We are a start-up offering inspection rounds in hydropower tunnels and cable galleries. We need a wheeled inspection robot that drives the round, aims its cameras at meters and cabinets, and returns to charge.

1. 20 robots a year, the first five with users four months after order. Parts and assembly at most EUR 25,000 each; one-off tooling at most EUR 5,000 in all.
2. At most 950 mm long, 650 mm wide and 1,000 mm high, wherever the cameras point. It must turn round in a 1.1 m gallery.
3. At most 65 kg. Two people lift it over sills by hand.
4. Five hours per charge, at least 0.9 m/s, 10 degree ramps, 50 mm ground clearance. It must not roll away when power fails.
5. Zoom and thermal pictures of the same spot, from at least 650 mm up when looking level. The view turns all round without unwinding, and from 25 degrees down to 80 up, at 45 and 25 degrees per second or more. It returns to a stored aim within 1 degree and holds it with motor power cut.
6. Staff walk, kneel and lie in the galleries. Stop from full speed within 0.5 m; stop functions to PL d, ISO 13849-1; a stop button within reach.
7. 5 to 40 °C, dust, drips and spray. No hosing.
8. Whatever covers the wheels bears a foot (800 N, mid-length) and a knee (300 N, near an end) without lasting set.
9. Our docks exist. Three sprung contacts sit 84, 98 and 112 mm above the floor (plus, pilot, minus) on a tongue 120 mm long and 60 wide whose top is at 120 mm. They charge at up to 15 A.
10. The galleries have 5.8 GHz radio.
11. Fuses and battery are changed on site with hand tools.

The designer's answer:

**What the galleries ask of the chassis**

1. **Loads.** I budget 55 kg, or 540 N. A 10 degree ramp takes 540 × sin 10° = 94 N, plus about 16 N of rolling drag: 110 N. Lifting allows 540 N on one end, twice its share, for a jerk.

2. **Four driven wheels, steered by skidding.** Car-type steering cannot turn on the spot. Two driven wheels and two castors can, but the driven pair carries half the weight, and less when it leads up a ramp. At a wet grip of 0.4 it pulls 0.5 × 540 × cos 10° × 0.4 = 106 N, less than the 110 N needed. Four driven wheels pull twice that. The price is tyre wear. The wheelbase is 360 mm, the track 460 mm and the tyres 200 mm. The front bumper's corners swing at a radius of 477 mm, so the robot turns within 954 mm.

3. **Wheel drive.** A 100 W, 3,000 rpm motor with a 30:1 planetary reducer gives 100 rpm, or 1.05 m/s. Rated torque is 0.32 × 30 × 0.85 = 8 N m; peak is 20.
   - The ramp needs 110 × 0.1 / 4 = 2.8 N m a wheel.
   - Scrubbing on dry concrete, with the weight spread evenly, asks at most 0.8 × 135 × 0.1 = 10.8 N m, within the peak. With all the weight on two diagonal wheels, turning on the spot asks 0.8 × 270 × 180/292 × 0.1 = 13.3 N m, also within it.
   - Spring-applied brakes hold when power fails.

4. **Axles of their own.** On an uneven floor two wheels may carry everything, 270 N each, with 216 N sideways. Hung on the reducer's 14 mm shaft, that bends it by 270 × 55 + 216 × 100 = 36,500 N mm, or 135 MPa, before keyway and knocks. So a bored C45 axle runs in two 6005 bearings, 26 mm between centres, in an aluminium housing. The outer one sees about 270 × 38/26 + 216 × 100/26 = 1.2 kN, well under its static rating of about 6.5 kN.

**Where the weight goes**

5. **Battery.** Five hours at an average of 120 W is 600 Wh. A 25.6 V, 30 Ah lithium iron phosphate pack holds 768 Wh in 7.2 kg. Lead at 35 Wh/kg, drained to no more than 80%, would weigh 600 / 0.8 / 35 = 21 kg and take the robot to 69 kg. The pack lies low and slides out sideways. The tyres leave 160 mm between them, so it is 150 wide.

6. **Frame.** A welded tub of 3 mm aluminium, with 4 mm end walls, carries drives and battery, its floor 60 mm up. Four slotted posts carry a power tray, a logic tray and a 6 mm deck. A welded tube frame would need separate panels to close it; the tub is frame and enclosure in one.

7. **Bumpers as handles.** Steel bumper plates are bolted to ledges on the tub's end walls. With hands 80 mm out, 540 N bends the 350 mm wide ledge by 43 N m. In the tub's 3 mm sheet that would be 43,200 / 525 mm³ = 82 MPa, against a yield of about 195, or about 90 where welding has softened the sheet. That is too thin a margin for a load carried over feet, so the end walls with their ledges are 4 mm thick, which gives 43,200 / 933 mm³ = 46 MPa and costs about 0.2 kg.

8. **Wheel guards.** Each is a rolled 3 mm sheet with two welded stays that bear on the tub, so the fold at its root does not carry a foot alone.

**A view that never unwinds**

9. **Pan and tilt.** A yoke carries both cameras above the neck, with the windows 769 mm up. A cable loop would limit the turn, so an 18-circuit slip ring sits inside a standing, hollow pan shaft.

10. **Worm drives.** Taking 3 kg of head centred 130 mm from the tilt axis, holding needs 3.8 N m. A 0.45 N m stepper cannot do that directly. Through a 40:1 worm it gives 0.28 × 40 × 0.45 = 5 N m. The lead angle is atan(1/12) = 4.8 degrees, so the worm should lock and save a brake on each axis. Encoders read the outputs, not the motors.

11. **Heat.** The lamp ring's heat passes through the folded camera sled into a milled bridge, which is both yoke crossbar and heat sink.

**People on the floor**

12. **Two fields and an edge.** A safety scanner sees a plane about 0.5 m up, which misses someone lying down. Ultrasonic sensors 267 mm up watch the space below. Anything within 0.5 m ahead holds the robot to 0.1 m/s, as do reversing and turning on the spot. Switch edges on both bumpers stop the wheels. A safety controller cuts torque and brakes; the computer stays on.

**Covers without moulds**

13. **The tooling limit decides.** One injection mould the size of the nose would swallow EUR 5,000. Double-curved covers are therefore sintered in PA12. Where a large cover bends one way only and needs no bosses, it is sheet, which is cheaper: ABS draped hot for the side shells, folded aluminium for guards, panels and rear cover. The plinth is nylon, so the aerials work beneath it.

14. **Water and air.** Foam closes the seams. A filtered fan blows inward, so air leaves by the door's filter and the remaining gaps.

**How it is made**

- Laser and brake: tub, walls, trays, shelf, guards, rear cover, sled. Edges that hands meet are brushed or tumbled.
- Cut plate: deck and yoke arms. The steel bumper bars are rolled and welded to their plates; the posts are sawn from profile.
- Turning: axles, housings, hubs, shafts, worms. The worms are also hardened, ground and polished.
- Milling: neck, bridge, worm brackets, charging block.
- Sintering: nose, flanks, roof, plinth, rear corners, head covers.
- Cut foam and felt: seals and filters.
- Bought: gearmotors, wheels, steppers, worm wheels, bearings, battery, drivers, safety units, sensors, cameras, slip ring.

**Cables**

- The battery's current passes a 60 A fuse, and a contactor feeds the drives.
- Network, CAN and two supplies pass the slip ring. The head's cable then runs through the hollow tilt shaft.
- All tail leads end in one plug, so the tail is wired on the bench.

**Assembly and service**

1. Weld the tub; fit bumpers, charging block and wheel units.
2. Fit drivers, posts, battery runners, then the trays from the bottom up.
3. Build the neck on the bench and set both worm meshes there.
4. Join roof, plinth and neck to the deck; screw the deck to the posts.
5. Fit head, nose, battery, side shells, guards and panels.
6. Push on the tail, mate its plug through the door opening, close the door.

Six fuses lie behind a door with six screws; the seventh, 2 A for the pan and tilt supply, is on the base board and needs the tail off as well (four screws). The battery needs the right panel and guard off (four shared screws) and the hatch (four more).

**Check against the brief**

1. Cost: not costed. Sintering, sheet work and self-locking worms serve it. Tooling: no moulds, but the side shells' former has still to be priced. Delivery in four months depends on bought safety units: their makers must confirm lead times.
2. Size: met. 854 × 569 mm of 950 × 650; 867 mm high when level and 891 of 1,000 at the worst tilt. Turns in 954 mm of 1,100.
3. Mass: estimated at 55 kg; to be tested on the first unit. Lifting: to be tested; calculation gives 46 MPa in the 4 mm ledge, and 43,200 / 594 mm³ = 73 MPa where the charging window and holes narrow the rear wall to 223 mm.
4. Five hours: met by calculation when new, 768/120 = 6.4 h, and until the pack has aged to 600/768 = 78%; the 120 W has to be measured on a round. Speed: met, 1.05 m/s against 0.9. Ramp drive: met, 2.8 of 8 N m, or 5.5 on two wheels. Clearance: 56.7 mm under the screw heads, which leaves 6.7 mm for tyre sag and wear: to be measured. Holding on a ramp needs 94 × 0.1 / 4 / 30 = 0.08 N m at each motor brake, or 0.16 on two wheels: to be tested.
5. Same spot: the lenses look parallel, 70 mm apart; their overlap close up is to be tested. Camera height: met, 769 mm against 650. Range: met, endless and −30 to +90 degrees, for −25 to +80. Speeds: met, 60 and 30 degrees per second against 45 and 25. Aim: worm play is estimated at 0.4 degrees; to be tested. Holding without power: expected from the worms' lead angle; to be tested under vibration.
6. Stopping: estimated at 0.38 m including sensor delay; to be tested. Down a wet 10 degree ramp, braking alone grows from 0.14 to 0.26 m, which uses up the 0.5 m: a lower top speed for descents must be set before release. PL d: the safety controller and the ultrasonic unit are rated for it; the whole chain is to be validated. Stop button within reach: missed. There is one, on the roof, its top 583 mm up, so a standing person must stoop for it; reach to be tested with users. Someone lying in front cannot reach it, 630 mm behind the bumper's face: another must go low on the nose, in series with it and sunk far enough behind the bumper's face that no wall can press it. Its place, and the room for it inside the nose, have still to be worked out; the model doesn't have it, and that holds up its release.
7. Drips, spray and dust: to be tested. The head's inside is estimated at 53 °C in a 40 °C gallery; whether its cameras bear that, and how warm the body gets, has still to be worked out.
8. Guards: estimated sag 1.1 mm under the foot and 2.8 mm under the knee; to be tested. That no set remains isn't shown: first the stress at the fold and the stays' welds must be worked out, against about 90 MPa.
9. Dock: contact positions met. Strips at 84, 98 and 112 mm, 103 mm in from the bumper's face; the bumper's underside is at 125 mm. The 10 mm wide strips and the gap over the tongue both allow about 5 mm for tyre sag and wear: to be tested. A steady 15 A would leave a 15 A charging fuse no margin: fuses are best loaded to three quarters, so it is 15 / 0.75 = 20 A. That is too large to protect the tail plug's 16 A poles, which feed from the service socket, so I allow only chargers of up to 0.75 × 16 = 12 A there, and the manual must say so. Charging at 15 A: to be tested.
10. Radio: aerials under nylon; range to be tested.
11. Service: met with hex keys and a spanner; at most ten screws for a fuse, eight for the battery.

Trade-offs I accept: without suspension a wheel can lift on rough floor; reversing is slow. Still open: the bumpers are rigid, so safety at speed rests on the sensors. Anyone they miss is struck at up to 1.05 m/s: unless validation rules that out, the bumpers must yield or the top speed come down.

design.py (build123d, millimetres) builds the pieces and their assembly, and ends with product, the parts list, where each made piece names the folder of its shop programs. Its other words: bodies: what moves as one, the first standing still; joins: how the copies of a body hold; joints: a tree, each at 0 in the pose drawn; stops: copies that meet at the end of a range; couples: gears, screws, belts and cables; rolls: how it runs on the floor; cables: drawn only; order: each copy with the way it comes from, and how far; show: about six seconds of the product at work; along: threaded on before the wire is fixed; yearly: how many are made in a year; spec: the ratings, loads, sizes and flows of such a product; drives: what moves each axis; tools: tool points with their payload. Part 1 of 6:

FILE: design.py
"""Four-wheeled gallery inspection robot with a top-load pan-tilt camera head. The nose points to -Y."""

import math
from functools import cache

from build123d import *


# Running gear
TYRE_D, TYRE_W, RIM_D = 200, 60, 104
WHEELBASE, TRACK = 360, 460
AXLE_Z = TYRE_D / 2
TREAD_BLOCKS, SPOKES = 40, 6

# Wheel drive; heights run outward from the reducer's face
REDUCER_PILOT, REDUCER_PCD, REDUCER_SHAFT, REDUCER_KEY = 50, 70, 14, 5  # 60 mm planetary flange, DIN 6885 key
AXLE_BEARING = (25, 47, 12)  # 6005-2RS, with C3 clearance since both rings are pressed
AXLE_BEARINGS_AT = (11, 37)
AXLE_SEAL = (32, 42, 7)
HOUSING_FLANGE, HOUSING_BARREL, HOUSING_FLANGE_TOP, HOUSING_TOP = 84, 58, 11, 56
HOUSING_SPIGOT, HOUSING_FOOT, HEAD_ROOM = 55, 0.3, 9.5  # the spigot reaches through the wall to the reducer's pilot; holes pass the motor screws' heads
AXLE_CIRCLIP = (49.5, 1.85, 1.75, 41)  # DIN 472-47: groove diameter and width, thickness, clear inside
AXLE_FOOT, AXLE_TOP, AXLE_COLLAR, AXLE_NOSE, AXLE_SOCKET = 7, 70, 30, 20, 34
AXLE_SCREW, AXLE_THREAD, AXLE_DRILLED = 8, 19, 24
HUB_KEY, HUB_KEY_AT, HUB_KEY_SUNK = (6, 16), 60, 3.5
HUB_FOOT, HUB_FLANGE, HUB_TOP, HUB_D, HUB_SPIGOT, WHEEL_PCD = 49, (59, 67), 71, 72, 36, 54

# Frame
PLATE, SHEET, END_PLATE = 3, 2, 4  # the end walls' ledges bear the robot when it is lifted
TUB_HALF, TUB_FLOOR, TUB_RIM, TUB_TOP = 178, 60, 148, 292
TUB_ENDS, TUB_SIDE_SPAN, TUB_LEDGE = (-330, 300), (-160, 277), 30
FLOOR_Z = TUB_FLOOR + PLATE
POST, POST_X, POST_YS, POST_THREAD = 20, 122, (-100, 135), 17  # 20 x 20 profile, slot 6
POST_PIN, POST_CORE, TRAY_PLAY = (4, 26), 4.4, 0.1  # ISO 2338; half the profile's core; play a side between a tray and its posts
WELD_GAP, BULKHEAD_TOP, BULKHEAD_WAIST = 0.2, (155, 226), (95, 135)  # x, z
BULKHEAD_YS = [y - POST / 2 for y in POST_YS]  # each lies on two posts and keeps them square
TIE_MOUNTS = [(58 * k, 80) for k in range(-2, 3)]  # x, z on the front wall
TUB_DRAINS, TUB_DRAIN = [(x, y) for x in (-160, 160) for y in (-310, 0, 285)], 6  # two in each bay
DECK_Z, DECK_T, DECK_HALF, DECK_ENDS = 516, 6, 133, (-112, 208)
DECK_TOP = DECK_Z + DECK_T
TRAY_HALF, TRAY_LIP, TRAY_SCREW_UP, POWER_Z, LOGIC_Z = 140, 28, 18, 236, 372
BATTERY, STRAP_PLAY, HANDLE = (260, 150, 145), 1, (46, 124, 16, 140)  # the handle's reach, length, thickness and height above the floor
PAD_SHEET = 6  # squeezed by a third between hatch and handle
RUNNER, RUNNER_ENDS, RUNNER_YS, RUNNER_SCREWS = 10, (-168, 140), (-50, 50), (-120, 100)
BATTERY_Z = FLOOR_Z + RUNNER
HATCH, HATCH_Z, HATCH_SCREWS = (192, 159), 146, [(y, z) for y in (-88, 88) for z in (165, 212)]
HATCH_WAY, HATCH_WAY_Z, HATCH_SEAL, HATCH_SPACER = (BATTERY[1] + 6, BATTERY[2] + 4), BATTERY_Z + BATTERY[2] / 2 + 1.5, 3, (9, 2)
HATCH_SILL, HATCH_HOOKS, HOOK = HATCH_WAY_Z - HATCH_WAY[1] / 2, (-68, 0, 68), (4, 4.5, 30)  # the finger's width and drop, and the hook's height
RIM_SEAL, RIM_SEAL_ENDS = (7, 4), (-330, -174)
SKIRT_SEAL = (8, 3)  # width and thickness of the foam between the covers' skirt and the bumper plates
SHELL_STRIP, SHELL_STRIP_Z = (10, 3), 286
STRAP_HALF, STRAP_FOOT = 60, 26
SHELF_Z, SHELF_FRONT, SHELF_SCREW_Z, SHELF_EDGE = 470, -192, 445, 10

# Bumpers; lengths run outward from the tub's end wall
BUMPER_R, BUMPER_REACH, BUMPER_HALF, BUMPER_BAR, EDGE_SIZE = 700, 95, 275, 25, (14, 24)
BUMPER_TOP = TUB_RIM + PLATE
BUMPER_CORNER = 2  # the robot is lifted by these plates
BUMPER_BOLTS = [(x, -18) for x in (-130, -55, 55, 130)]
COVER_FIXINGS = [(x, -52) for x in (-85, 85)]

# Covers
WALL, SEAM, GLUE, BOND = 3, 0.8, 0.25, 0.08
GASKET, GASKET_GAP = 1.5, 1
SEAL_T, SEAL_SQUEEZE = 3, 1
SEAL_GAP = SEAL_T - SEAL_SQUEEZE
SKIRT_Z, BROW_Z, ROOF_Z = 153, 508, 532
# Nose: height, its edge (x, y), and y on the centre line
NOSE = [(153, 186, -368, -412), (163, 182, -371, -412), (177, 167, -378, -413), (202, 146, -387, -413), (238, 133, -391, -413), (276, 129, -387, -408),
        (321, 129, -375, -395), (361, 131, -353, -373), (403, 135, -317, -339), (438, 139, -273, -298), (474, 142, -220, -247), (508, 144, -156, -186)]
NOSE_LEAN = 6  # the piece is drawn leaning back, as it lies in the printer
RIM_BAND, RIM_PROUD = 15, 8
# Side shell: mid-line of its section (x, z) from the lower edge up, and the inside radii
SHELL_LINE = [(181, 286), (223, 335), (233, 378), (222, 417), (158, 478), (142, ROOF_Z + WALL / 2), (112, ROOF_Z + WALL / 2)]
SHELL_RADII = [40, 70, 40, 70, 5]
# The shell's ends: height, front y, rear y
SHELL_ENDS = [(270, *TUB_SIDE_SPAN), (296, *TUB_SIDE_SPAN), (350, -156, 277), (400, -136, 277), (450, -114, 277), (480, -112, 268), (508, -112, 246), (526, -112, 222), (535, -112, 222)]
SHELL_SCREWS = [(122, y) for y in (-70, 50, 180)]
SHELL_STEP, CAP_TAPE, CAP_LIP, CAP_FINGER = 0.2, 12, 130, 104  # the flange's ends are cut so much shorter; the tape's width; how far in the cap reaches under the rear cover
FLANK_APEX = [(-156, 486), (-127, 477), (-106, 455)]
FLANK_SCREWS = [(-277, 320), (-268, 236)]
FLANK_TAB = (-150, 210)
FLANK_LAND, FLANK_GAP = 1.6, 1.1  # the scoop ends in a blunt edge, which squeezes the side shell's tape to this gap
LIGHT_LINE = [(198, -231), (255, -230), (312, -225), (358, -213), (396, -191), (428, -161), (450, -135)]  # height, y
LIGHT_W, LIGHT_ANGLE, LIGHT_LEAD_Z = 9, 20, 215  # it shines so far forward of sideways
PANEL_LINE, PANEL_SCREWS, PANEL_SCREW_Z = [(182, 233), (182, 264), (188, 290)], (-150, -50, 50, 150), 244
GUARD_LINE, GUARD_RADII, GUARD_FLANGE = [(179.5, 256), (179.5, 226), (278.5, 261.5), (278.5, 185)], [3, 51], 158
GUARD_STAYS, STAY_REACH, STAY_HEEL = (-135, 135), 52, (196, 208)  # y; length along the guard; z of the heel that bears on the tub
GUARD_ENDS = [(0, 232), (22, 272), (50, 290), (95, 300), (130, 304)]  # distance over the arch, half length
GUARD_LOBE = [(0, 136), (36, 128), (86, 101), (158, 84), (200, 90), (283, 136), (304, 185)]  # y, z: where its arcs meet
GUARD_SLOT, GUARD_SLOT_LEAN, GUARD_VENT = (160, 146, 150, 24), 16, (124, 126, 36)  # y, z, length, height; y, length, width
DISPLAY_Z, DISPLAY_TILT, DISPLAY_PANE = 366, 32, (146, 52, 13)
DEPTH_Z, DEPTH_SLOT = 280, (100, 28)
SONAR_X, SONAR_Z, SONAR_D = 105, 267, 20
BOWL_Y, BOWL_R, BOWL_Z, SCANNER_Y, SCANNER_D = -178, 62, 482, -156, 60
BOWL_FLOOR, BOWL_FALL = 488, 3  # the floor's height at its middle, and its fall in degrees to the bowl's open front
SCANNER_GAP, SCANNER_SEAL = 2, (3, 10)  # the foam collar's wall and height
CRADLE_BACK = 25  # the roof's cradle begins so far behind the scanner's axis
NOSE_POSTS, NOSE_POST_SEAT = [(x, -150) for x in (-100, 100)], 504
ROOF_HALVES, ROOF_ENDS = (145.5, 139), (-122, 222)
ROOF_HOLE = 4.8  # ISO 273 coarse for M4: the sintered roof shrinks unevenly over the deck's holes
BROW_SEAL = (33, 144), (BROW_Z - 6, BROW_Z)  # x and z, between the nose's brow and the roof's skirt
ROOF_BAND, ROOF_BAND_X, ROOF_TAB = 6, 131, 12  # the roof seal's width, its inner edge, and its tabs round the screws
PANEL_HOLE, PANEL_NOTCH = 22.3, (3.2, 13)  # IEC 60947-5-1 panel hole, its notch's width and reach
STOP_AT, STOP_Z = (84, 189), 550  # the mushroom stands above the plinth, outside the head's sweep
STOP_WELL, STOP_STEM, STOP_CONTACTS = (44, 44, 5), 24, (30, 30, 32)  # the well takes a 27 mm socket spanner, 37 outside, and then the contact block
PAN_COLLAR, ROOF_PLUG, DRAIN = (70, 558), 13, (12, 2)  # bore and top of the roof's upstand
AERIAL, AERIALS_AT = (32, 24, 12), [(x, 85) for x in (-40, 40)]  # diameter, height, stud; above the deck, under the nylon plinth
PLINTH_HALF, PLINTH_NOSE = 68, -125
PLINTH_TOP = [(-200, 559), (-122, 559), (-104, 567), (104, 567), (124, 577), (166, 577)]
PLINTH_SCREWS = [(x, -92) for x in (-50, 50)]
PLINTH_SIDE_SCREWS, PLINTH_LUG, PLINTH_PLAY = [(y, 544) for y in (55, 131)], 10, 0.1
TAIL_HALF, TAIL_Y, TAIL_KNEE, TAIL_BROW = 138, 331, 452, 230
TAIL_SCREWS = [(x, 192) for x in (-40, 40)]
CAP_SCREWS = [(128, z) for z in (185, 400)]
FOOT_SEAL = (TAIL_Y - 6, TAIL_Y + 9)  # y, under the rear cover's foot and the caps' lips
FAN_AT, SPEAKER_AT, AIR_AT, TAIL_SONAR = (0, 372), (-85, 370), (85, 370), (115, 267)  # x, z
TAIL_CONTROLS = {"Main switch": (0, 305), "Reset button": (-45, 305), "Brake release": (45, 305), "Service socket": (115, 222)}  # x, z
DOOR, DOOR_WAY, DOOR_Z = (192, 128), (156, 92), 224  # the fuses and the tail's plug lie straight behind it
DOOR_SCREWS = [(x, z) for x in (-87, 0, 87) for z in (-55, 55)]
NAME_PLATE = (88, 22, 0.5)
FILTER, FILTER_POCKET, FILTER_SCREWS = (110, 60, 6), 4.5, (-65, 65)  # on the door
FAN_FILTER, FAN_FRAME_T = 76, FILTER_POCKET + WALL  # outside the cover; the fan draws in through it, so filtered air leaves by every seam
CHARGE_Z, CHARGE_BLOCK, CHARGE_STRIP, CHARGE_SLOT, CHARGE_PITCH, CHARGE_CORNER = 98, (150, 48, 10), (100, 10), (100.6, 10.6, 4), 14, 5
STRIP_BUSH, STRIP_BUSH_FLANGE, SPRING_WASHER = 6, (9, 1.5), (3.2, 7, 0.5)  # the washer is DIN 137 M3

# Pan and tilt
PAN_Y, PAN_POSE, TILT_Z = -30, 56, 652
NECK_HALF, NECK_DEPTH, NECK_Z, NECK_TOP, NECK_WALL, NECK_FLOOR, NECK_CORNER = 66, 38, 572, 698, 14, 8, 6
CROWN_R, NECK_THREAD = math.hypot(NECK_DEPTH, NECK_TOP - TILT_Z), 8  # round about the tilt axis, so the gap under the head never closes
VENT_X, VENT_ANGLE, VENT_THREAD = 27, 33, 5
COVER_Y, COVER_FLANGE, COVER_PAD, COVER_WALL = NECK_DEPTH + GASKET_GAP, 2.5, 6, 2.2
NECK_SCREWS = [(x, z) for x in (-59, 59) for z in (579, 689)]
NECK_BULGE, NECK_OPENING, COVER_COUNTERBORE = 75, (116, 114, 15), 7
PAN_BEARING, PAN_BEARINGS_AT = (30, 55, 17), (531, 571)  # 32006 X, back faces of the cones: 3 of room for each cage
PAN_FOOT, PAN_SPIGOT, PAN_BOLTS, PAN_FOOT_TOP = 66, 42, 56, 529
PAN_FELT, FELT_SQUEEZE, SHIELD_T = 4, 0.2, 0.3
PAN_HUB, PAN_HUB_FLANGE, PAN_HUB_PCD, PAN_HUB_SPIGOT, PAN_HUB_Z = 64, 80, 73, 60, PAN_FOOT_TOP + PAN_FELT - FELT_SQUEEZE
SLIP_RING, SLIP_RING_PCD = 22, 33
RING_TUBE, RING_TUBE_ENDS, RING_NOTCH = (9, 0.5), (545, 630.5), (3, 2.5)  # turns the slip ring and carries its leads
RING_ARM_ZS, RING_ARM_SCREWS = (627.6, 632.5), [(y, 621) for y in (-7.5, 7.5)]
NECK_PLUG, NECK_PLUG_X = (10, 24, 10), 28
TILT_RANGE, STOP_PIN, STOP_PIN_R, STOP_PIN_SUNK, STOP_SLOT = (-32, 92), (6, 20), 22, 9, 7.2  # the controller keeps 2 degrees off each stop
TAB_WASHER = (49, 1.25, 5, 12.5)  # DIN 5406 MB6: diameter, thickness, width and reach of its inner tab
SHAFT, SHAFT_BORE, SHAFT_KEY, SHAFT_KEY_SUNK = 20, 10, 4, 2.5
TILT_BEARING, TILT_SEAL, SPACER_L = (20, 32, 7), (24, 32, 4), 7  # 6804-2RS
TILT_CIRCLIP = (33.2, 1.3, 1.2, 30.1)  # circlip SB 32: it has no lugs to foul the 24 mm collar
ARM_X, ARM_T, ARM_HALF, BRIDGE_T, BRIDGE_HALF = 69, 10, 30, 10, 24  # the bridge's edges pass within 8 of the crown, and push a finger ahead of them
SIDE_X = ARM_X + ARM_T
BRIDGE_SHIM, SHIM_TAB = 0.5, 4
BRIDGE_X = ARM_X - BRIDGE_SHIM
BRIDGE_SCREWS, BRIDGE_THREAD, ARM_COVER_SCREWS, ARM_THREAD = (-18, 18), 12, (660, 698), 7
BELLY_FRONT, BELLY_CORNER, BELLY_RISE, HEAD_STEP = -92, 20, 7, 22  # the head's underside steps up before and behind the bridge, to leave room for a finger
HEAT_PAD, HEAT_PAD_Y, HEAT_PAD_T, PAD_LEDGE, PAD_FRAME = (100, 96, 12), -36, 7, 5, 10  # on the bridge: it carries the sled and takes its heat
BELLY_GROOVES, BELLY_GROOVE, BELLY_GROOVE_Y = [side * x for side in (1, -1) for x in range(11, 39, 9)], (48, 6, 7), -54

# Worm drives, one kind for pan and tilt; heights run from the bracket's foot along the wheel's axis
MODULE, WHEEL_TEETH, WORM_PITCH_D, WORM_LENGTH, BACKLASH = 1, 40, 12, 14, 0.05
WORM_LEAD = math.pi * MODULE
WHEEL_PITCH_R = MODULE * WHEEL_TEETH / 2
WORM_OFFSET, WORM_HEIGHT = WHEEL_PITCH_R + WORM_PITCH_D / 2, 26
WHEEL_FOOT, WHEEL_FACE, WHEEL_HUB, ENCODER_RING, READER_GAP = 4, 10, 27, (32, 9), 0.4
WHEEL_TOP = WORM_HEIGHT + WHEEL_FACE / 2
MOTOR_PLATE, FAR_CHEEK, CHEEK_HALF, BRACKET_HALF, BRACKET_BASE, BRACKET_CORNER = (-31.5, -21.5), (15, 27), 10, 20, 7, 7
BRACKET_SCREWS, BRACKET_HOLE, READER_SCREWS, READER_THREAD = [(15, y) for y in (-18.5, 18.5)], 5.8, [(x, 23) for x in (-6.5, 6.5)], 7
WORM_SEAT, WORM_SHOULDER, WORM_SHIM = 23, 19, (16, 0.5)  # the large bearing lies between this shoulder and the motor's pilot, and takes the thrust both ways
WORM_BEARINGS = (6, 13, 5), (10, 22, 6)  # 686 and 6900
STEPPER, STEPPER_L, STEPPER_HOLES, STEPPER_PILOT, STEPPER_SHAFT, STEPPER_REACH = 42, 40, 31, 22, 5, 24  # NEMA 17
STEPPER_COUNTERBORE = (6.5, 2)  # the screws' heads are sunk, since the tilt drive's motor plate passes close round the pan wheel

# Head: y, half width, bottom and top of the full oval, height of the widest line
HEAD = [(-160, 72, 700, 826, 762), (-136, 77, 696, 835, 762), (-90, 85, 680, 853, 765), (-30, 91, 664, 864, 768), (15, 91, 664, 860, 768), (48, 83, 676, 838, 765), (70, 58, 700, 800, 757)]
HEAD_Z, FACE_Y, HEAD_BACK = 715, -136, 70
EYE_X, EYE_Z, EYE_D, EYE_COLLAR, FACE_LIP = 35, 769, 58, 68, 1.5
FACE_BACK, FACE_T, FACE_RIM, FACE_STOP, FACE_BOSS, FACE_PAD = FACE_Y + WALL, 8, (6, 12), 1.2, 13, 7  # the shell's rim, and its lip that the face is drawn onto
FACE_SCREWS = [(0, 825), *((side * x, z) for side in (1, -1) for x, z in ((46, 811), (44, 724)))]  # under the brim and behind the grille
MOUTH_Z, MOUTH, MOUTH_DEPTH, GRILLE_T = 726, (108, 98, 12), 1.5, 1
HOOD_Z, HOOD_CREST, BRIM_OPENING = 780, 24, [(71, 827), (73, 817)]  # half width and top of the brim's bevel, front and rear
HOOD_SCREWS, HOOD_PAD = (-105, 10), 0.8
# Ear: y, reach from the head's side, bottom, top, height of the crease
EAR = [(-112, 7, 752, 776, 763), (-85, 24, 741, 793, 762), (-45, 43, 734, 807, 760), (0, 55, 731, 815, 757), (40, 55, 731, 811, 754), (62, 42, 736, 797, 753), (70, 22, 742, 778, 753)]
EAR_COLLAR = [(-116, 4, 750, 782), (-90, 10, 738, 806), (-45, 15, 732, 824), (0, 16, 730, 828), (40, 13, 734, 816), (60, 7, 744, 796)]
EAR_BAND = [(-101, 764), (60, 754), (60, 778), (10, 793), (-50, 783)]
EAR_OPENING, EAR_WALL, EAR_LENS_T = [(-70, 765), (50, 758), (50, 776), (10, 788), (-45, 779)], 4, 3
# Arm cover: height, reach from the yoke arm, front y, rear y
ARM_COVER = [(604, 9, -27, 24), (642, 25, -35, 32), (680, 26, -39, 33), (712, 26, -48, 33), (750, 22, -58, 33)]
ARM_GUSSET = [(-46, 714), (-86, 716), (-68, 744), (-46, 744)]
ARM_COVER_SIDE_SCREW, ARM_COVER_SEAT, EAR_SEAM = (-23, 677), 23, (-15, 1, 0.6)  # y and z; reach of the screw's seat; the seam's y, width and depth
EAR_SLOT, EAR_SLIDE = ((-84, -73), (761, 775)), 6  # for the ear's hook
EAR_LAMP, EAR_SOCKET = (-20, 775, 16), (8, 752, 8.2)  # y, z, diameter
PLUG_ELBOW = (14, 18)  # how far the head's plug stands out, and hangs down
SLED_Z = HEAD_Z + BRIDGE_T + HEAT_PAD_T
SLED_TOP = SLED_Z + PLATE
SLED_SCREWS, BELLY_SCREWS = [(x, 0) for x in (-38, 38)], [(0, y) for y in (-75, -45)]
SLED_FRONT, SLED_BACK, SLED_HALF, SLED_CORNER, FACE_POSTS = -116, 20, 62, 24, [(0, 747), (0, 800)]
LAMPS, LAMP_PCD, LAMP_WELL, THERMAL_LENS, ZOOM_LENS = 6, 39, (13.5, 15.5), 16, 48
LAMP_SCREW_PCD, LAMP_THREAD, LAMP_LEAD, BALLAST_PCD, COLLIMATOR_H = 50, 8, 22, 42, 10
THERMAL_CLEAR, THERMAL_SPACER = 20, 3  # air round the thermal lens and acetal under its foot keep the lamp's heat off it
BLOWER, BLOWER_AT = (30, 30, 10), (-14, 3)
ZOOM_SCREWS, THERMAL_SCREWS, CODER_SCREWS = [(-EYE_X, y) for y in (-98, -50)], [(EYE_X, y) for y in (-103, -92)], [(x, -54) for x in (14, 46)]
CODER, CODER_SOCKETS = ((6, 54), (-72, -34), 16), [(x, y) for y in (-64, -42) for x in (14, 30, 46)]

# Bought electrics: length, width, height, and where they stand
DRIVER, DRIVER_YS = (150, 62, 32), (-268, 252)
DIODE, DIODE_AT = (44, 36, 16), (-128, 255)
CONVERTER, CONVERTERS_AT = (74, 74, 32), [(-55, -38), (55, -38)]
LOGIC_UNITS = {"Computer": ((140, 104, 48), (-38, -24)), "Network switch": ((70, 56, 24), (72, 80)), "Radio": ((44, 70, 24), (82, -42)), "Inertial unit": ((36, 36, 16), (82, 22))}
RAIL_L, RAIL_Y = 250, 62  # EN 60715 top-hat rail, 35 x 7.5
RAIL_SCREWS = [(x * (RAIL_L / 2 - 9), RAIL_Y) for x in (-1, 1)]
RAIL_UNITS = {"Contactor": ((45, 76, 80, 4), -80), "Sonar monitor": ((48, 90, 70, 4), -22), "Safety relay": ((90, 98, 88, 9), 58)}  # with terminals in a row
TAIL_RAIL_L, TAIL_RAIL_Y = 2 * POST_X + POST, POST_YS[1] + POST / 2  # across the backs of the rear posts
TAIL_RAIL_UNITS = {"Fuse block": ((96, 80, 60, 8), -33), "Tail socket": ((60, 80, 44, 6), 47)}
TAIL_PLUG, TAIL_PLUG_NOSE = (52, 52, 26), (32, 44, 10)
STRAP_SCREWS = [(x, y * (BATTERY[1] / 2 + 18)) for x in (-40, 40) for y in (-1, 1)]
FAN, FAN_HOLES, FAN_GUARD_T, TAIL_UNIT = (80, 25), 71.5, 1.5, (44, 44, 20)
EDGE_LEAD = (100, 112)

# Boards
BOARD_T = 1.6
HEAD_BOARD, HEAD_BOARD_Y, HEAD_BOARD_Z = (98, 78), 48.5, 628
HEAD_BOARD_HOLES = [(x * (HEAD_BOARD[0] / 2 - 4), z * (HEAD_BOARD[1] / 2 - 4)) for x in (-1, 1) for z in (-1, 1)]
HEAD_PLUGS = {"slip ring": (-2, 8), "pan motor": (28, 29), "tilt motor": (-28, 29), "pan encoder": (24, -6), "tilt encoder": (-14, -0.5)}
BASE_ROWS = {-29: ("right light", "computer", "slip ring", "inertial unit", "left light"), 29: ("supply", "sonar monitor", "fan", "drivers", "safety relay", "air module")}
BASE_PLUGS = {name: (44 * (2 * k / (len(row) - 1) - 1), y) for y, row in BASE_ROWS.items() for k, name in enumerate(row)} | {"battery": (48, 0)}
BASE_BOARD, BASE_BOARD_AT, STANDOFF = (120, 76), (-50, 76), 12
BASE_BOARD_HOLES = [(x * (BASE_BOARD[0] / 2 - 4), y * (BASE_BOARD[1] / 2 - 4)) for x in (-1, 1) for y in (-1, 1)]

SLIP_FIT, PRESS_FIT, RUBBER_FIT = 0.02, 0.015, 0.2  # on the diameter: play of a hub, interference of a bearing ring, and of a seal
LEAD_IN = 0.5
EDGE_ROUND = 0.3  # brushed on the cut edges of sheet that a hand meets
LATCH, LATCH_BARB = (8, 1.2, 10), (0.5, 2)  # a bought unit's spring arm: width, thickness, length; its barb's reach and height
INSERTS = {3: (4, 5), 4: (5, 6)}  # thread: hole and length of the heat-set insert
CLEAR = {3: 3.4, 4: 4.5, 5: 5.5, 6: 6.6}
COUNTERSINK = {3: 6.8, 4: 9.2}
CLINCH = {3: (4.2, 6.3, 1.5), 4: (5.4, 7.9, 2), 5: (6.4, 8.7, 2), 6: (8.7, 11, 4)}  # shank, body, height
X, Y, Z = Vector(1, 0, 0), Vector(0, 1, 0), Vector(0, 0, 1)
SIDES = (1, -1)


# ---------------------------------------------------------------- shapes that many pieces use

def spaced(first, last, count):
    return [first + (last - first) * k / (count - 1) for k in range(count)]


def circle_of(diameter, count, start=0):
    """Points evenly spaced on a pitch circle."""
    turns = [math.radians(start + 360 * k / count) for k in range(count)]
    return [(diameter / 2 * math.cos(a), diameter / 2 * math.sin(a)) for a in turns]


def blend(rows, station):
    """The row at any station, on curves through the given rows that never overshoot them."""
    rates = [[(v - u) / (b[0] - a[0]) for u, v in zip(a, b)] for a, b in zip(rows, rows[1:])]
    slopes = [rates[0], *([2 * p * q / (p + q) if p * q > 0 else 0 for p, q in zip(a, b)] for a, b in zip(rates, rates[1:])), rates[-1]]
    k = max(0, min(len(rows) - 2, sum(row[0] <= station for row in rows) - 1))
    step = rows[k + 1][0] - rows[k][0]
    t = (station - rows[k][0]) / step
    return [(1 + 2 * t) * (1 - t) ** 2 * a + t * (1 - t) ** 2 * step * p + t * t * (3 - 2 * t) * b + t * t * (t - 1) * step * q
            for a, b, p, q in zip(rows[k], rows[k + 1], slopes[k], slopes[k + 1])][1:]


def rod(at, way, diameter, length):
    return Solid.make_cylinder(diameter / 2, length, Plane(origin=at, z_dir=way))


def block(xs, ys, zs):
    (x0, x1), (y0, y1), (z0, z1) = sorted(xs), sorted(ys), sorted(zs)
    return Solid.make_box(x1 - x0, y1 - y0, z1 - z0, Plane((x0, y0, z0)))


def prism(plane, corners, depth):
    return Solid.extrude(Face(Wire.make_polygon([plane.from_local_coords(c) for c in corners])), plane.z_dir * depth)


def turned(outline):
    """A solid of revolution about Z from its (diameter, height) corners."""
    return Solid.revolve(Face(Wire.make_polygon([(d / 2, 0, z) for d, z in outline])), 360, Axis.Z)


def ring(inner, outer, z0, z1, lead_in=0.0):
    c = lead_in
    if not c:
        return turned([(inner, z0), (outer, z0), (outer, z1), (inner, z1)])
    return turned([(inner, z0 + c), (inner + 2 * c, z0), (outer - 2 * c, z0), (outer, z0 + c), (outer, z1 - c), (outer - 2 * c, z1), (inner + 2 * c, z1), (inner, z1 - c)])


def seat(at, way, diameter, depth):
    """A bore with a lead-in at its mouth."""
    return Plane(origin=at, z_dir=way).location * turned([(0, 0), (diameter + 2 * LEAD_IN, 0), (diameter, LEAD_IN), (diameter, depth), (0, depth)])


def slot(at, way, along, length, width, depth):
    """A round-ended slot that starts at `at` and runs `depth` along `way`."""
    with BuildSketch(Plane(origin=at, x_dir=along, z_dir=way)) as outline:
        SlotOverall(length, width)
    return Solid.extrude(outline.sketch.face(), Vector(way) * depth)


def sunk_hole(at, way, thread, depth, above=0):
    """A clearance hole, countersunk at `at`, and opened to the head's size for so far above it."""
    head, shank = COUNTERSINK[thread], CLEAR[thread]
    rim = [(head, -above)] if above else []
    return Plane(origin=at, z_dir=way).location * turned([(0, -above), *rim, (head, 0), (shank, (head - shank) / 2), (shank, depth), (0, depth)])


def insert_hole(at, way, thread):
    hole, length = INSERTS[thread]
    return rod(at, way, hole, length + 3)


def panel_hole(at, way, depth):
    """The hole for a 22 mm switch, with its notch toward +X."""
    width, reach = PANEL_NOTCH
    return Plane(origin=at, x_dir=X, z_dir=way).location * (rod((0, 0, 0), Z, PANEL_HOLE, depth) + block((0, reach), (-width / 2, width / 2), (0, depth)))


def loop(*runs):
    """A closed wire: each run is a list of points, splined if longer than two, and lines join the runs."""
    edges = []
    for run, following in zip(runs, (*runs[1:], runs[0])):
        if len(run) > 2:
            edges.append(Edge.make_spline(run, parameters=list(range(len(run)))))
        elif len(run) == 2:
            edges.append(Edge.make_line(*run))
        if (Vector(run[-1]) - Vector(following[0])).length > 1e-6:
            edges.append(Edge.make_line(run[-1], following[0]))
    return Wire(edges)


def inset(curve, z, depth):
    """The level curve at height z moved `depth` into the skin, which lies to its left."""
    here, above, below = curve(z), curve(z + 2), curve(z - 2)
    moved = []
    for k, point in enumerate(here):
        way = (here[min(k + 1, len(here) - 1)] - here[max(k - 1, 0)]).normalized()
        inward = Z.cross(way)
        moved.append(point + inward * (depth * math.hypot(1, (above[k] - below[k]).dot(inward) / 4)))
    return moved


class Fold:
    """The section of a bent sheet, from the corners of its mid-line and the inside radii."""

    def __init__(self, corners, radii, thickness):
        self.thickness, self.runs, self.length = thickness, [], 0
        points = [complex(*c) for c in corners]
        ways = [(b - a) / abs(b - a) for a, b in zip(points, points[1:])]
        here = points[0]
        for corner, way, onward, radius in zip(points[1:], ways, ways[1:], radii):
            turn, radius = math.atan2((onward / way).imag, (onward / way).real), radius + thickness / 2
            back = radius * math.tan(abs(turn) / 2)
            self.extend(here, way, abs(corner - here) - back, 0)
            self.extend(corner - way * back, way, radius * abs(turn), math.copysign(1 / radius, turn))
            here = corner + onward * back
        self.extend(here, ways[-1], abs(points[-1] - here), 0)

    def extend(self, start, way, length, curvature):
        self.runs.append((self.length, length, start, way, curvature))
        self.length += length

    def at(self, distance, aside=0.0):
        """The point so far along the mid-line and so far to its left."""
        begin, _, start, way, curvature = next((r for r in reversed(self.runs) if r[0] <= distance), self.runs[0])
        turn = complex(math.cos(curvature * (distance - begin)), math.sin(curvature * (distance - begin)))
        point = start + (way * (turn - 1) / (1j * curvature) if curvature else way * (distance - begin)) + 1j * way * turn * aside
        return point.real, point.imag

    def strip(self, plane, depth, runs=slice(None), layer=None):
        """The section on `plane`, drawn out `depth` along its normal; or a layer between two distances to the left of its mid-line."""
        runs, edges, layer = self.runs[runs], [], layer or (self.thickness / 2, -self.thickness / 2)
        spot = lambda distance, aside: plane.from_local_coords(self.at(distance, aside))
        for begin, length, _, _, curvature in runs:
            for side in layer:
                a, m, b = (spot(begin + length * f, side) for f in (0, 0.5, 1))
                edges.append(Edge.make_three_point_arc(a, m, b) if curvature else Edge.make_line(a, b))
        edges += [Edge.make_line(*(spot(end, side) for side in layer)) for end in (runs[0][0], runs[-1][0] + runs[-1][1])]
        return Solid.extrude(Face(Wire.combine(edges)[0]), plane.z_dir * depth)

    def trim(self, distances, edge, far):
        """What is cut away from a section in XZ beyond y = edge(distance), square to the sheet."""
        corner = lambda s, aside, y: (self.at(s, aside)[0], y, self.at(s, aside)[1])
        return Solid.make_loft([Wire.make_polygon([corner(s, 5, edge(s)), corner(s, -5, edge(s)), corner(s, -5, far), corner(s, 5, far)]) for s in distances])

    def square_cut(self, distance, *corners):
        """The corners of a notch that ends square to the sheet, so far along it."""
        return [self.at(distance, -4), self.at(distance, 4), *corners]


def across_y(y):
    """The XZ plane at y; its normal points to -Y."""
    return Plane.XZ.offset(-y)


def across_x(x):
    """The YZ plane at x; its normal points to +X."""
    return Plane.YZ.offset(x)


def mirrored(part):
    with BuildPart() as other:
        add(mirror(part, Plane.YZ, mode=Mode.PRIVATE))
    return other.part


def cut_edges(sheet):
    """The edges round both faces of a bent sheet, without the holes for screws and clinch nuts."""
    beside, fixings = {}, [*CLEAR.values(), *(size[0] for size in CLINCH.values())]
    for face in sheet.faces():
        for edge in face.edges():
            beside.setdefault(edge, []).append(face)
    skins, rims = list(sheet.faces().sort_by(SortBy.AREA)[-2:]), []
    for skin in skins:
        for edge, other in ((e, f) for e in skin.edges() for f in beside[e] if f not in skins):
            if other.normal_at(edge @ 0.5).dot(skin.normal_at(edge @ 0.5)) > 0.99:
                skins.append(other)
            elif not (edge.is_closed and round(2 * edge.radius, 1) in fixings):
                rims.append(edge)
    return rims


def brushed(sheet, radius):
    """A sheet piece with its cut edges rounded; without a radius, as it leaves laser and brake."""
    if not radius:
        return sheet
    with BuildPart() as piece:
        add(sheet)
        fillet(cut_edges(piece.part), radius)
    return piece.part


# ---------------------------------------------------------------- body covers, drawn in the robot's frame

SHELL = Fold(SHELL_LINE, SHELL_RADII, WALL)
GUARD = Fold(GUARD_LINE, GUARD_RADII, PLATE)
PANEL = Fold(PANEL_LINE, [3], SHEET)
TAIL = Fold([(TUB_ENDS[1] + 64, SKIRT_Z + 1), (TAIL_Y - 1, SKIRT_Z + 1), (TAIL_Y - 1, TAIL_KNEE), (TAIL_BROW, ROOF_Z + 1), (182, ROOF_Z + 1)], [3, 70, 6], SHEET)
NOSE_HEIGHTS = spaced(SKIRT_Z, BROW_Z, 25)
SIDE_ROWS = [(SKIRT_Z - 5, 182), (258, 182), *((z, x) for x, z in (SHELL.at(s, -WALL / 2) for s in spaced(12, SHELL.runs[-2][0], 24))), (ROOF_Z + 5, 142.5)]
TAIL_ROWS = [(SKIRT_Z - 5, TAIL_Y), *((z, y) for y, z in (TAIL.at(s, -1) for s in spaced(TAIL.runs[3][0] - 20, TAIL.runs[5][0], 12)))]


def nose_y(x, z):
    edge_x, edge_y, middle = blend(NOSE, z)
    return middle + (edge_y - middle) * (abs(x) / edge_x) ** 2.4


def nose_curve(z):
    return [Vector(x, nose_y(x, z), z) for x in spaced(-blend(NOSE, z)[0], blend(NOSE, z)[0], 11)]


def rim_frame(z):
    """The nose's edge at height z, and the level width and depth that give the rim an even band."""
    (x, y, _), above, below = blend(NOSE, z), blend(NOSE, z + 12), blend(NOSE, max(z - 12, SKIRT_Z))
    return x, y, RIM_PROUD * math.hypot(1, (above[0] - below[0]) / 24), RIM_BAND * math.hypot(1, (above[1] - below[1]) / 24)


def flank_curve(z, lap=-SEAM, count=9):
    """The scooped flank at height z, from the rim back to the side shell."""
    x, y, wide, deep = rim_frame(z)
    front, rear = Vector(x + wide - 2, y + deep - lap, z), Vector(blend(SIDE_ROWS, z)[0], blend(SHELL_ENDS, max(z, 270))[0] - FLANK_GAP, z)
    run = rear - front
    pulls = front, front + Vector(0.15 * run.X, 0.55 * run.Y), front + Vector(0.25 * run.X, 0.85 * run.Y), rear
    return [sum((p * (math.comb(3, k) * t ** k * (1 - t) ** (3 - k)) for k, p in enumerate(pulls)), Vector()) for t in spaced(0, 1, count)]


def flank_point(y, z):
    """The point of the flank at (y, z), and the level way out of it."""
    points = flank_curve(z, count=40)
    a, b = next((a, b) for a, b in zip(points, points[1:]) if b.Y >= y)
    return a + (b - a) * ((y - a.Y) / (b.Y - a.Y)), (b - a).normalized().cross(Z)


def flank_wall(heights, lap=-SEAM):
    curve = lambda z: flank_curve(z, lap)
    sections = []
    for z in heights:
        outer, inner = curve(z), inset(curve, z, WALL)
        inner[0] = Vector(inner[0].X, outer[0].Y, z)
        inner[-1] += (inner[-2] - inner[-1]) * ((inner[-1].Y - outer[-1].Y) / (inner[-1].Y - inner[-2].Y))
        sections.append(loop([*outer[:-1], outer[-1] - Y * FLANK_LAND], outer[-1:], inner[::-1]))
    return Solid.make_loft(sections)


def apex_cut(gap):
    """All that lies above the flank's pointed top."""
    a, b, c = (Vector(100, y, z - gap) for y, z in FLANK_APEX)
    return Solid.extrude(Face(loop([a, b, c], [c + Y * 30, c + Y * 30 + Z * 90], [a - Y * 60 + Z * 48, a - Y * 60])), X * 150)


LIGHT_WAY = X.rotate(Axis.Z, -LIGHT_ANGLE)


def light_bar(width, inward, outward, overrun=0):
    """A bar that follows the light strip, between two depths from the flank's face."""
    sections = []
    for z in spaced(LIGHT_LINE[0][0] - overrun, LIGHT_LINE[-1][0] + overrun, 48):
        point, out = flank_point(blend(LIGHT_LINE, z)[0], z)
        along = Z.cross(out) * (width / 2)
        sections.append(Wire.make_polygon([point + LIGHT_WAY * depth + along * side for depth, side in ((outward, -1), (outward, 1), (-inward, 1), (-inward, -1))]))
    return Solid.make_loft(sections)


def light_lead_at():
    return flank_point(blend(LIGHT_LINE, LIGHT_LEAD_Z)[0], LIGHT_LEAD_Z)[0]


def display_plane():
    """The pane's outer face; its normal points out of the nose."""
    tilt = math.radians(DISPLAY_TILT)
    return Plane(origin=(0, nose_y(0, DISPLAY_Z) + 6, DISPLAY_Z), x_dir=X, z_dir=(0, -math.cos(tilt), math.sin(tilt)))


def pane_outline(grow):
    (length, height, corner), g = DISPLAY_PANE, grow
    a, b, c = length / 2 + g, height / 2 + g, corner + 0.6 * g
    return [(a - c, -b), (a, c - b), (a, b - c), (a - c, b), (c - a, b), (-a, b - c), (-a, c - b), (c - a, -b)]


def sonar_seat():
    return nose_y(SONAR_X, SONAR_Z) + 3


def flank_seat(y, z):
    """Where the flank's pad lies on the nose's boss."""
    return round(flank_point(y, z)[0].X) - 6


DEPTH_SEAT = nose_y(0, DEPTH_Z) + 16
DISPLAY_BOSSES, DISPLAY_DEPTH = [(x, 0) for x in (-84, 84)], 14
DEPTH_BOSSES = (-62, 62)
SCANNER_HOLE = SCANNER_D + 2 * SCANNER_GAP


def bowl(grow):
    """Its floor runs out at the lowest point of its rim, so that drips leave down the nose."""
    dish = Pos(0, BOWL_Y) * turned([(0, BOWL_Z - grow), (2 * (BOWL_R - 16) + grow, BOWL_Z - grow), (2 * (BOWL_R - 6 + grow), BOWL_Z + 8 - grow / 2),
                                    (2 * (BOWL_R + grow), BROW_Z + 1), (0, BROW_Z + 1)])
    return dish & rod((0, BOWL_Y, BOWL_FLOOR - grow), Z.rotate(Axis.X, BOWL_FALL), 3 * BOWL_R, BOWL_R)


@cache
def upright_nose():
    walls, cores = [], []
    for z in NOSE_HEIGHTS:
        x, y, wide, deep = rim_frame(z)
        outer, inner, middle = nose_curve(z), inset(nose_curve, z, WALL), inset(nose_curve, z, WALL / 2)
        lip = x - WALL * wide / RIM_PROUD
        inner[0], inner[-1] = (Vector(side * lip, inner[-1].Y - 1, z) for side in (-1, 1))
        walls.append(loop(outer, [(x, y + deep, z), (lip, y + deep, z)], inner[::-1], [(-lip, y + deep, z), (-x, y + deep, z)]))
        cores.append(loop(middle, [(middle[-1].X, -100, z), (middle[0].X, -100, z)]))
    core, screen = Solid.make_loft(cores), display_plane()
    inner_parts = [
        bowl(WALL),
        prism(screen.offset(-DISPLAY_DEPTH / 2), pane_outline(4), 30),
        slot((0, DEPTH_SEAT, DEPTH_Z), -Y, X, DEPTH_SLOT[0] + 22, DEPTH_SLOT[1] + 20, 30),
        *(rod(screen.from_local_coords((*at, -DISPLAY_DEPTH)), screen.z_dir, 10, 30) for at in DISPLAY_BOSSES),
        *(rod((x, DEPTH_SEAT + 4, DEPTH_Z), -Y, 10, 30) for x in DEPTH_BOSSES),
        *(rod((side * SONAR_X, sonar_seat() + 10, SONAR_Z), -Y, SONAR_D + 12, 30) for side in SIDES),
        *(block((side * 119, side * 122), (-420, -258), (226, 332)) for side in SIDES),
        *(block((x - 8, x + 8), (-420, TUB_ENDS[0] + y + 8), (SKIRT_Z + 2, SKIRT_Z + 12)) for x, y in COVER_FIXINGS),
        block((-142, 142), (-220, ROOF_ENDS[0] - GASKET_GAP), (BROW_Z - WALL - 0.3, BROW_Z - 0.3))]
    with BuildPart() as nose:
        add(Solid.make_loft(walls))
        for part in inner_parts:
            add(part & core)
        add([block((side * 138, side * BROW_SEAL[0][1]), (-136, ROOF_ENDS[0] - GASKET_GAP), (BROW_Z - WALL - 0.3, BROW_Z - 0.3)) for side in SIDES])
        add([rod((x, TUB_ENDS[0] + y, BUMPER_TOP), Z, 12, 11) for x, y in COVER_FIXINGS])
        add([rod((x, y, SHELF_Z), Z, 12, BROW_Z - SHELF_Z - 2) for x, y in NOSE_POSTS])
        add([rod((side * 120, y, z), X * side, 11, flank_seat(y, z) - 120) for side in SIDES for y, z in FLANK_SCREWS])
        # Bowl round the laser scanner, open to the rear
        add(bowl(0), mode=Mode.SUBTRACT)
        add(slot((0, SCANNER_Y + 40, SHELF_Z), Z, Y, SCANNER_HOLE + 80, SCANNER_HOLE, 50), mode=Mode.SUBTRACT)
        add(block((-80, 80), (ROOF_ENDS[0] - GASKET_GAP, -90), (SHELF_Z, BROW_Z + 1)), mode=Mode.SUBTRACT)
        # Display: a rebate for the pane, and the opening behind it
        add(prism(screen.offset(-SHEET), pane_outline(GLUE), 20), mode=Mode.SUBTRACT)
        add(prism(screen.offset(-20), pane_outline(-3), 25), mode=Mode.SUBTRACT)
        # Depth camera: a flared mouth
        mouth = [slot((0, DEPTH_SEAT - depth, DEPTH_Z), -Y, X, DEPTH_SLOT[0] + grow, DEPTH_SLOT[1] + grow, 1).faces().sort_by(Axis.Y)[-1] for depth, grow in ((-1, -4), (24, 18))]
        add(Solid.make_loft([face.outer_wire() for face in mouth], True), mode=Mode.SUBTRACT)
        for side in SIDES:
            add(rod((side * SONAR_X, sonar_seat(), SONAR_Z), -Y, SONAR_D + 5, 20), mode=Mode.SUBTRACT)
            add(rod((side * SONAR_X, sonar_seat() - 1, SONAR_Z), Y, SONAR_D, 14), mode=Mode.SUBTRACT)
            add([insert_hole((side * flank_seat(y, z), y, z), X * -side, 3) for y, z in FLANK_SCREWS], mode=Mode.SUBTRACT)
        add([insert_hole(screen.from_local_coords((*at, -DISPLAY_DEPTH)), screen.z_dir, 3) for at in DISPLAY_BOSSES], mode=Mode.SUBTRACT)
        add([insert_hole((x, DEPTH_SEAT + 4, DEPTH_Z), -Y, 3) for x in DEPTH_BOSSES], mode=Mode.SUBTRACT)
        add([insert_hole((x, TUB_ENDS[0] + y, BUMPER_TOP), Z, 4) for x, y in COVER_FIXINGS], mode=Mode.SUBTRACT)
        add([rod((x, y, z), Z, d, 50) for x, y in NOSE_POSTS for z, d in ((SHELF_Z, CLEAR[4]), (NOSE_POST_SEAT, 8.5))], mode=Mode.SUBTRACT)
    return nose.part


def make_nose():
    with BuildPart() as nose:
        add(upright_nose().rotate(Axis.X, -NOSE_LEAN))
    return nose.part


def make_display_pane():
    with BuildPart() as pane:
        with BuildSketch():
            Polygon(*pane_outline(0), align=None)
            fillet(vertices(), 3)
        extrude(amount=-SHEET)
    return pane.part


@cache
def make_left_rim():
    sections = []
    for z in NOSE_HEIGHTS:
        x, y, wide, deep = rim_frame(z)
        x += GLUE * wide / RIM_PROUD
        bead = [(x, y - 0.12 * deep, z), (x + 0.55 * wide, y - 0.04 * deep, z), (x + 0.92 * wide, y + 0.35 * deep, z), (x + wide, y + deep, z)]
        sections.append(loop(bead, [(x, y + deep, z)]))
    with BuildPart() as rim:
        add(Solid.make_loft(sections))
        add(flank_wall(spaced(444, BROW_Z - 6, 6), lap=3) & apex_cut(0))
        # Its head closes the corner between brow, roof and side shell
        add(block((NOSE[-1][1] + 2 * GLUE, NOSE[-1][1] + 6), (-140, SHELL_ENDS[-1][1] - FLANK_GAP), (BROW_Z - 7, BROW_Z - 0.3)))
    return rim.part


def make_right_rim():
    return mirrored(make_left_rim())


@cache
def make_left_flank():
    with BuildPart() as flank:
        add(flank_wall(NOSE_HEIGHTS[:-1]))
        add(light_bar(LIGHT_W + 6, 10, -1.5, 3))
        # A floor closes the gap to the tub
        foot = [(p.X - 2, p.Y) for p in flank_curve(SKIRT_Z + WALL / 2)[:-1] if p.X > TUB_HALF]
        add(prism(Plane.XY.offset(SKIRT_Z + 0.5), [*foot, (TUB_HALF - 8, foot[-1][1]), (TUB_HALF - 8, foot[0][1])], 2))
        add([rod((flank_seat(y, z), y, z), X, 11, 4.5) for y, z in FLANK_SCREWS])
        # A tab under the wheel guard fixes the rear edge to the tub
        y, z = FLANK_TAB
        add(block((TUB_HALF, TUB_HALF + WALL), (y - 12.5, y + 8), (z - 12, z + 12)) - rod((TUB_HALF, y, z), X, CLEAR[4], WALL))
        add(apex_cut(2 * GLUE), mode=Mode.SUBTRACT)
        add(light_bar(LIGHT_W + 2 * GLUE, 7 + BOND, 4, 0.5), mode=Mode.SUBTRACT)
        for y, z in FLANK_SCREWS:
            add(rod((flank_seat(y, z) - 1, y, z), X, CLEAR[3], 12), mode=Mode.SUBTRACT)
            add(rod((flank_seat(y, z) + 3, y, z), X, 7, 12), mode=Mode.SUBTRACT)
        # The strip's lead goes in behind it
        add(rod(light_lead_at(), -LIGHT_WAY, 5, 16), mode=Mode.SUBTRACT)
    return flank.part


def make_right_flank():
    return mirrored(make_left_flank())


@cache
def make_left_light():
    with BuildPart() as strip:
        add(light_bar(LIGHT_W, 7, 1.5))
    return strip.part


def make_right_light():
    return mirrored(make_left_light())


def shell_waste(end):
    """What is cut from the side shell's front (0) or rear (1) end."""
    crest, way = SHELL.runs[-2][0], SIDES[end]
    edge = SHELL.trim(spaced(-2, crest - 1, 60), lambda s: blend(SHELL_ENDS, SHELL.at(s)[1])[end], (-200, 310)[end])
    return [edge, prism(across_y(SHELL_ENDS[-1][1 + end] + way * SHELL_STEP), SHELL.square_cut(crest - 2, (100, 520), (100, 550), (160, 550)), way * 100)]

@cache
def make_left_shell():
    with BuildPart() as shell:
        add(SHELL.strip(across_y(290), 470))
        for waste in shell_waste(0) + shell_waste(1):
            add(waste, mode=Mode.SUBTRACT)
        add([rod((x, y, ROOF_Z - 1), Z, CLEAR[4], 6) for x, y in SHELL_SCREWS], mode=Mode.SUBTRACT)
    return shell.part


def make_right_shell():
    return mirrored(make_left_shell())


@cache
def make_left_shell_tape():  # on the shell's front edge, where it meets flank, rim and the roof's jamb
    edge, flange = shell_waste(0)
    with BuildPart() as tape:
        add(SHELL.strip(across_y(-100), 80))
        add(edge + flange, mode=Mode.INTERSECT)
        for waste in (edge.translate(-Y * GASKET), flange.translate(-Y * GASKET), block((100, ROOF_BAND_X), (-130, -100), (520, 540))):
            add(waste, mode=Mode.SUBTRACT)
    return tape.part


def make_right_shell_tape():
    return mirrored(make_left_shell_tape())


@cache
def make_left_panel(edge=EDGE_ROUND):
    front, rear = TUB_SIDE_SPAN
    with BuildPart() as panel:
        add(PANEL.strip(across_y(rear), rear - front))
        add([rod((TUB_HALF, y, PANEL_SCREW_Z), X, CLEAR[4], 6) for y in PANEL_SCREWS], mode=Mode.SUBTRACT)
    return brushed(panel.part, edge)


def make_right_panel(edge=EDGE_ROUND):
    return mirrored(make_left_panel(edge))


def guard_slot():
    """Its ends lean to the rear."""
    length, height = GUARD_SLOT[2:]
    with BuildSketch(mode=Mode.PRIVATE) as opening:
        Polygon(*[((end * length + top * GUARD_SLOT_LEAN) / 2, top * height / 2) for end, top in ((1, -1), (1, 1), (-1, 1), (-1, -1))], align=None)
        fillet(vertices(), 4)
    return opening.sketch


@cache
def make_guard(edge=EDGE_ROUND):
    arch = GUARD.runs[2][0] + 4
    skirt_x, skirt_z = GUARD_LINE[-1]
    stations = spaced(arch, GUARD.length + 0.5, 16)
    with BuildPart() as guard:
        add(GUARD.strip(across_y(320), 640))
        for side in SIDES:
            add(GUARD.trim(stations, lambda s: side * blend(GUARD_ENDS, min(s - arch, GUARD_ENDS[-1][0]))[0], side * 330), mode=Mode.SUBTRACT)
            relief = [GUARD.at(arch + 0.5, -6), GUARD.at(arch + 0.5, 6), (TUB_HALF + 6, 262), (TUB_HALF - 4, 262), (TUB_HALF - 4, 215)]
            add(prism(across_y(side * GUARD_FLANGE), relief, -side * 170), mode=Mode.SUBTRACT)
        with BuildSketch(across_x(skirt_x - PLATE / 2)):
            with BuildLine():
                for side in SIDES:
                    way, lobe = (side, 0), [(side * y, z) for y, z in GUARD_LOBE]
                    for ends in zip(lobe, lobe[1:]):
                        way = TangentArc(*ends, tangent=way) % 1
                Line((-GUARD_LOBE[-1][0], skirt_z), (GUARD_LOBE[-1][0], skirt_z))
            make_face()
            with Locations([(side * GUARD_SLOT[0], GUARD_SLOT[1]) for side in SIDES]):
                add(guard_slot(), mode=Mode.SUBTRACT)
        extrude(amount=PLATE)
        # Openings over the tyres, with walls square to the arch
        y, length, width = GUARD_VENT
        middle, radius = GUARD.runs[3][0] + 0.5 * GUARD.runs[3][1], GUARD_RADII[1] + PLATE / 2
        (x0, z0), (x1, z1) = GUARD.at(middle), GUARD.at(middle, 1)
        for side in SIDES:
            for rise in (-8, 4):
                with BuildSketch(Plane(origin=(x0, side * y, z0), x_dir=Y, z_dir=(x1 - x0, 0, z1 - z0)).offset(rise)):
                    RectangleRounded(length, width * (1 + rise / radius), 5 * (1 + rise / radius))
            loft(ruled=True, mode=Mode.SUBTRACT)
        add([rod((TUB_HALF, y, PANEL_SCREW_Z), X, CLEAR[4], PLATE) for y in PANEL_SCREWS], mode=Mode.SUBTRACT)
    return brushed(guard.part, edge)


def make_right_guard(edge=EDGE_ROUND):
    return mirrored(make_guard(edge))


def make_guard_stay():
    """Welded under the guard; its heel bears on the tub, so the guard's fold is not bent by a foot or a knee."""
    flat, arch = GUARD.runs[2][0], GUARD.runs[3][0]
    under = lambda distance, depth=0: GUARD.at(distance, -PLATE / 2 - depth)
    low, high = STAY_HEEL
    with BuildPart() as stay:
        with BuildSketch():
            with BuildLine():
                Polyline(under(arch), under(flat), (TUB_HALF, high), (TUB_HALF, low), (TUB_HALF + 6, low), under(flat + STAY_REACH, 4), under(flat + STAY_REACH))
                ThreePointArc(under(arch), under((arch + flat + STAY_REACH) / 2), under(flat + STAY_REACH))
            make_face()
        extrude(amount=PLATE / 2, both=True)
    return stay.part


def cap_front(z, gap):
    """The y of a face that stands so far off the side shell's rear edge."""
    edge = lambda height: blend(SHELL_ENDS, max(height, 270))[1]
    return edge(z) + gap * math.hypot(1, (edge(z + 1) - edge(z - 1)) / 2)


def lean(rows, z):
    """The level thickness of a sloping wall that is 1 thick."""
    return math.hypot(1, (blend(rows, z + 3)[0] - blend(rows, z - 3)[0]) / 6)


def cap_section(z, wall):
    """A quarter oval from the side shell round to the rear cover."""
    outer_x, inner_x, front = blend(SIDE_ROWS, z)[0], TAIL_HALF + SEAM, cap_front(z, SEAL_GAP)
    rear = max(blend(TAIL_ROWS, z)[0], front + 5)
    wide, deep = outer_x - inner_x - wall * lean(SIDE_ROWS, z), rear - front - wall * lean(TAIL_ROWS, z)
    first, last = math.asin((cap_front(z, SEAL_GAP + wall) - front) / deep), math.pi / 2 + (0.2 if wall else 0)
    curve = [(inner_x + wide * math.cos(a), front + deep * math.sin(a), z) for a in spaced(first, last, 7)]
    return loop(curve, [(curve[-1][0], curve[0][1], z)])


CAP_HEIGHTS, CAP_HEAD_Y, CAP_HEAD_Z = spaced(SKIRT_Z, ROOF_Z, 80), ROOF_ENDS[1] + SEAL_GAP, SHELL_ENDS[-2][0]


@cache
def make_left_cap():  # rear corner
    with BuildPart() as cap:
        add(Solid.make_loft([cap_section(z, 0) for z in CAP_HEIGHTS]))
        add(Solid.make_loft([cap_section(z, WALL) for z in spaced(SKIRT_Z + WALL, 478, 24)]), mode=Mode.SUBTRACT)
        # A lip is bonded under the rear cover's edge from foot to top; there a finger carries the tape on along the roof
        under = SHEET / 2 + GLUE
        add(TAIL.strip(across_x(CAP_LIP), TAIL_HALF + WALL - CAP_LIP, slice(2, 6), (under, under + WALL)))
        add(block((CAP_LIP, TAIL_HALF + WALL), (TAIL_Y - SHEET - GLUE - WALL, TAIL_Y - SHEET - GLUE), (SKIRT_Z, SKIRT_Z + 10)))
        add(block((CAP_FINGER, TAIL_HALF + WALL), (CAP_HEAD_Y, CAP_HEAD_Y + 5), (CAP_HEAD_Z, ROOF_Z - GLUE)))
        for x, z in CAP_SCREWS:
            add(block((x - 7, TAIL_HALF + 5), (TAIL_Y - SHEET - 10, TAIL_Y - SHEET), (z - 9, z + 9)))
            add(insert_hole((x, TAIL_Y - SHEET, z), -Y, 4), mode=Mode.SUBTRACT)
    return cap.part


def make_right_cap():
    return mirrored(make_left_cap())
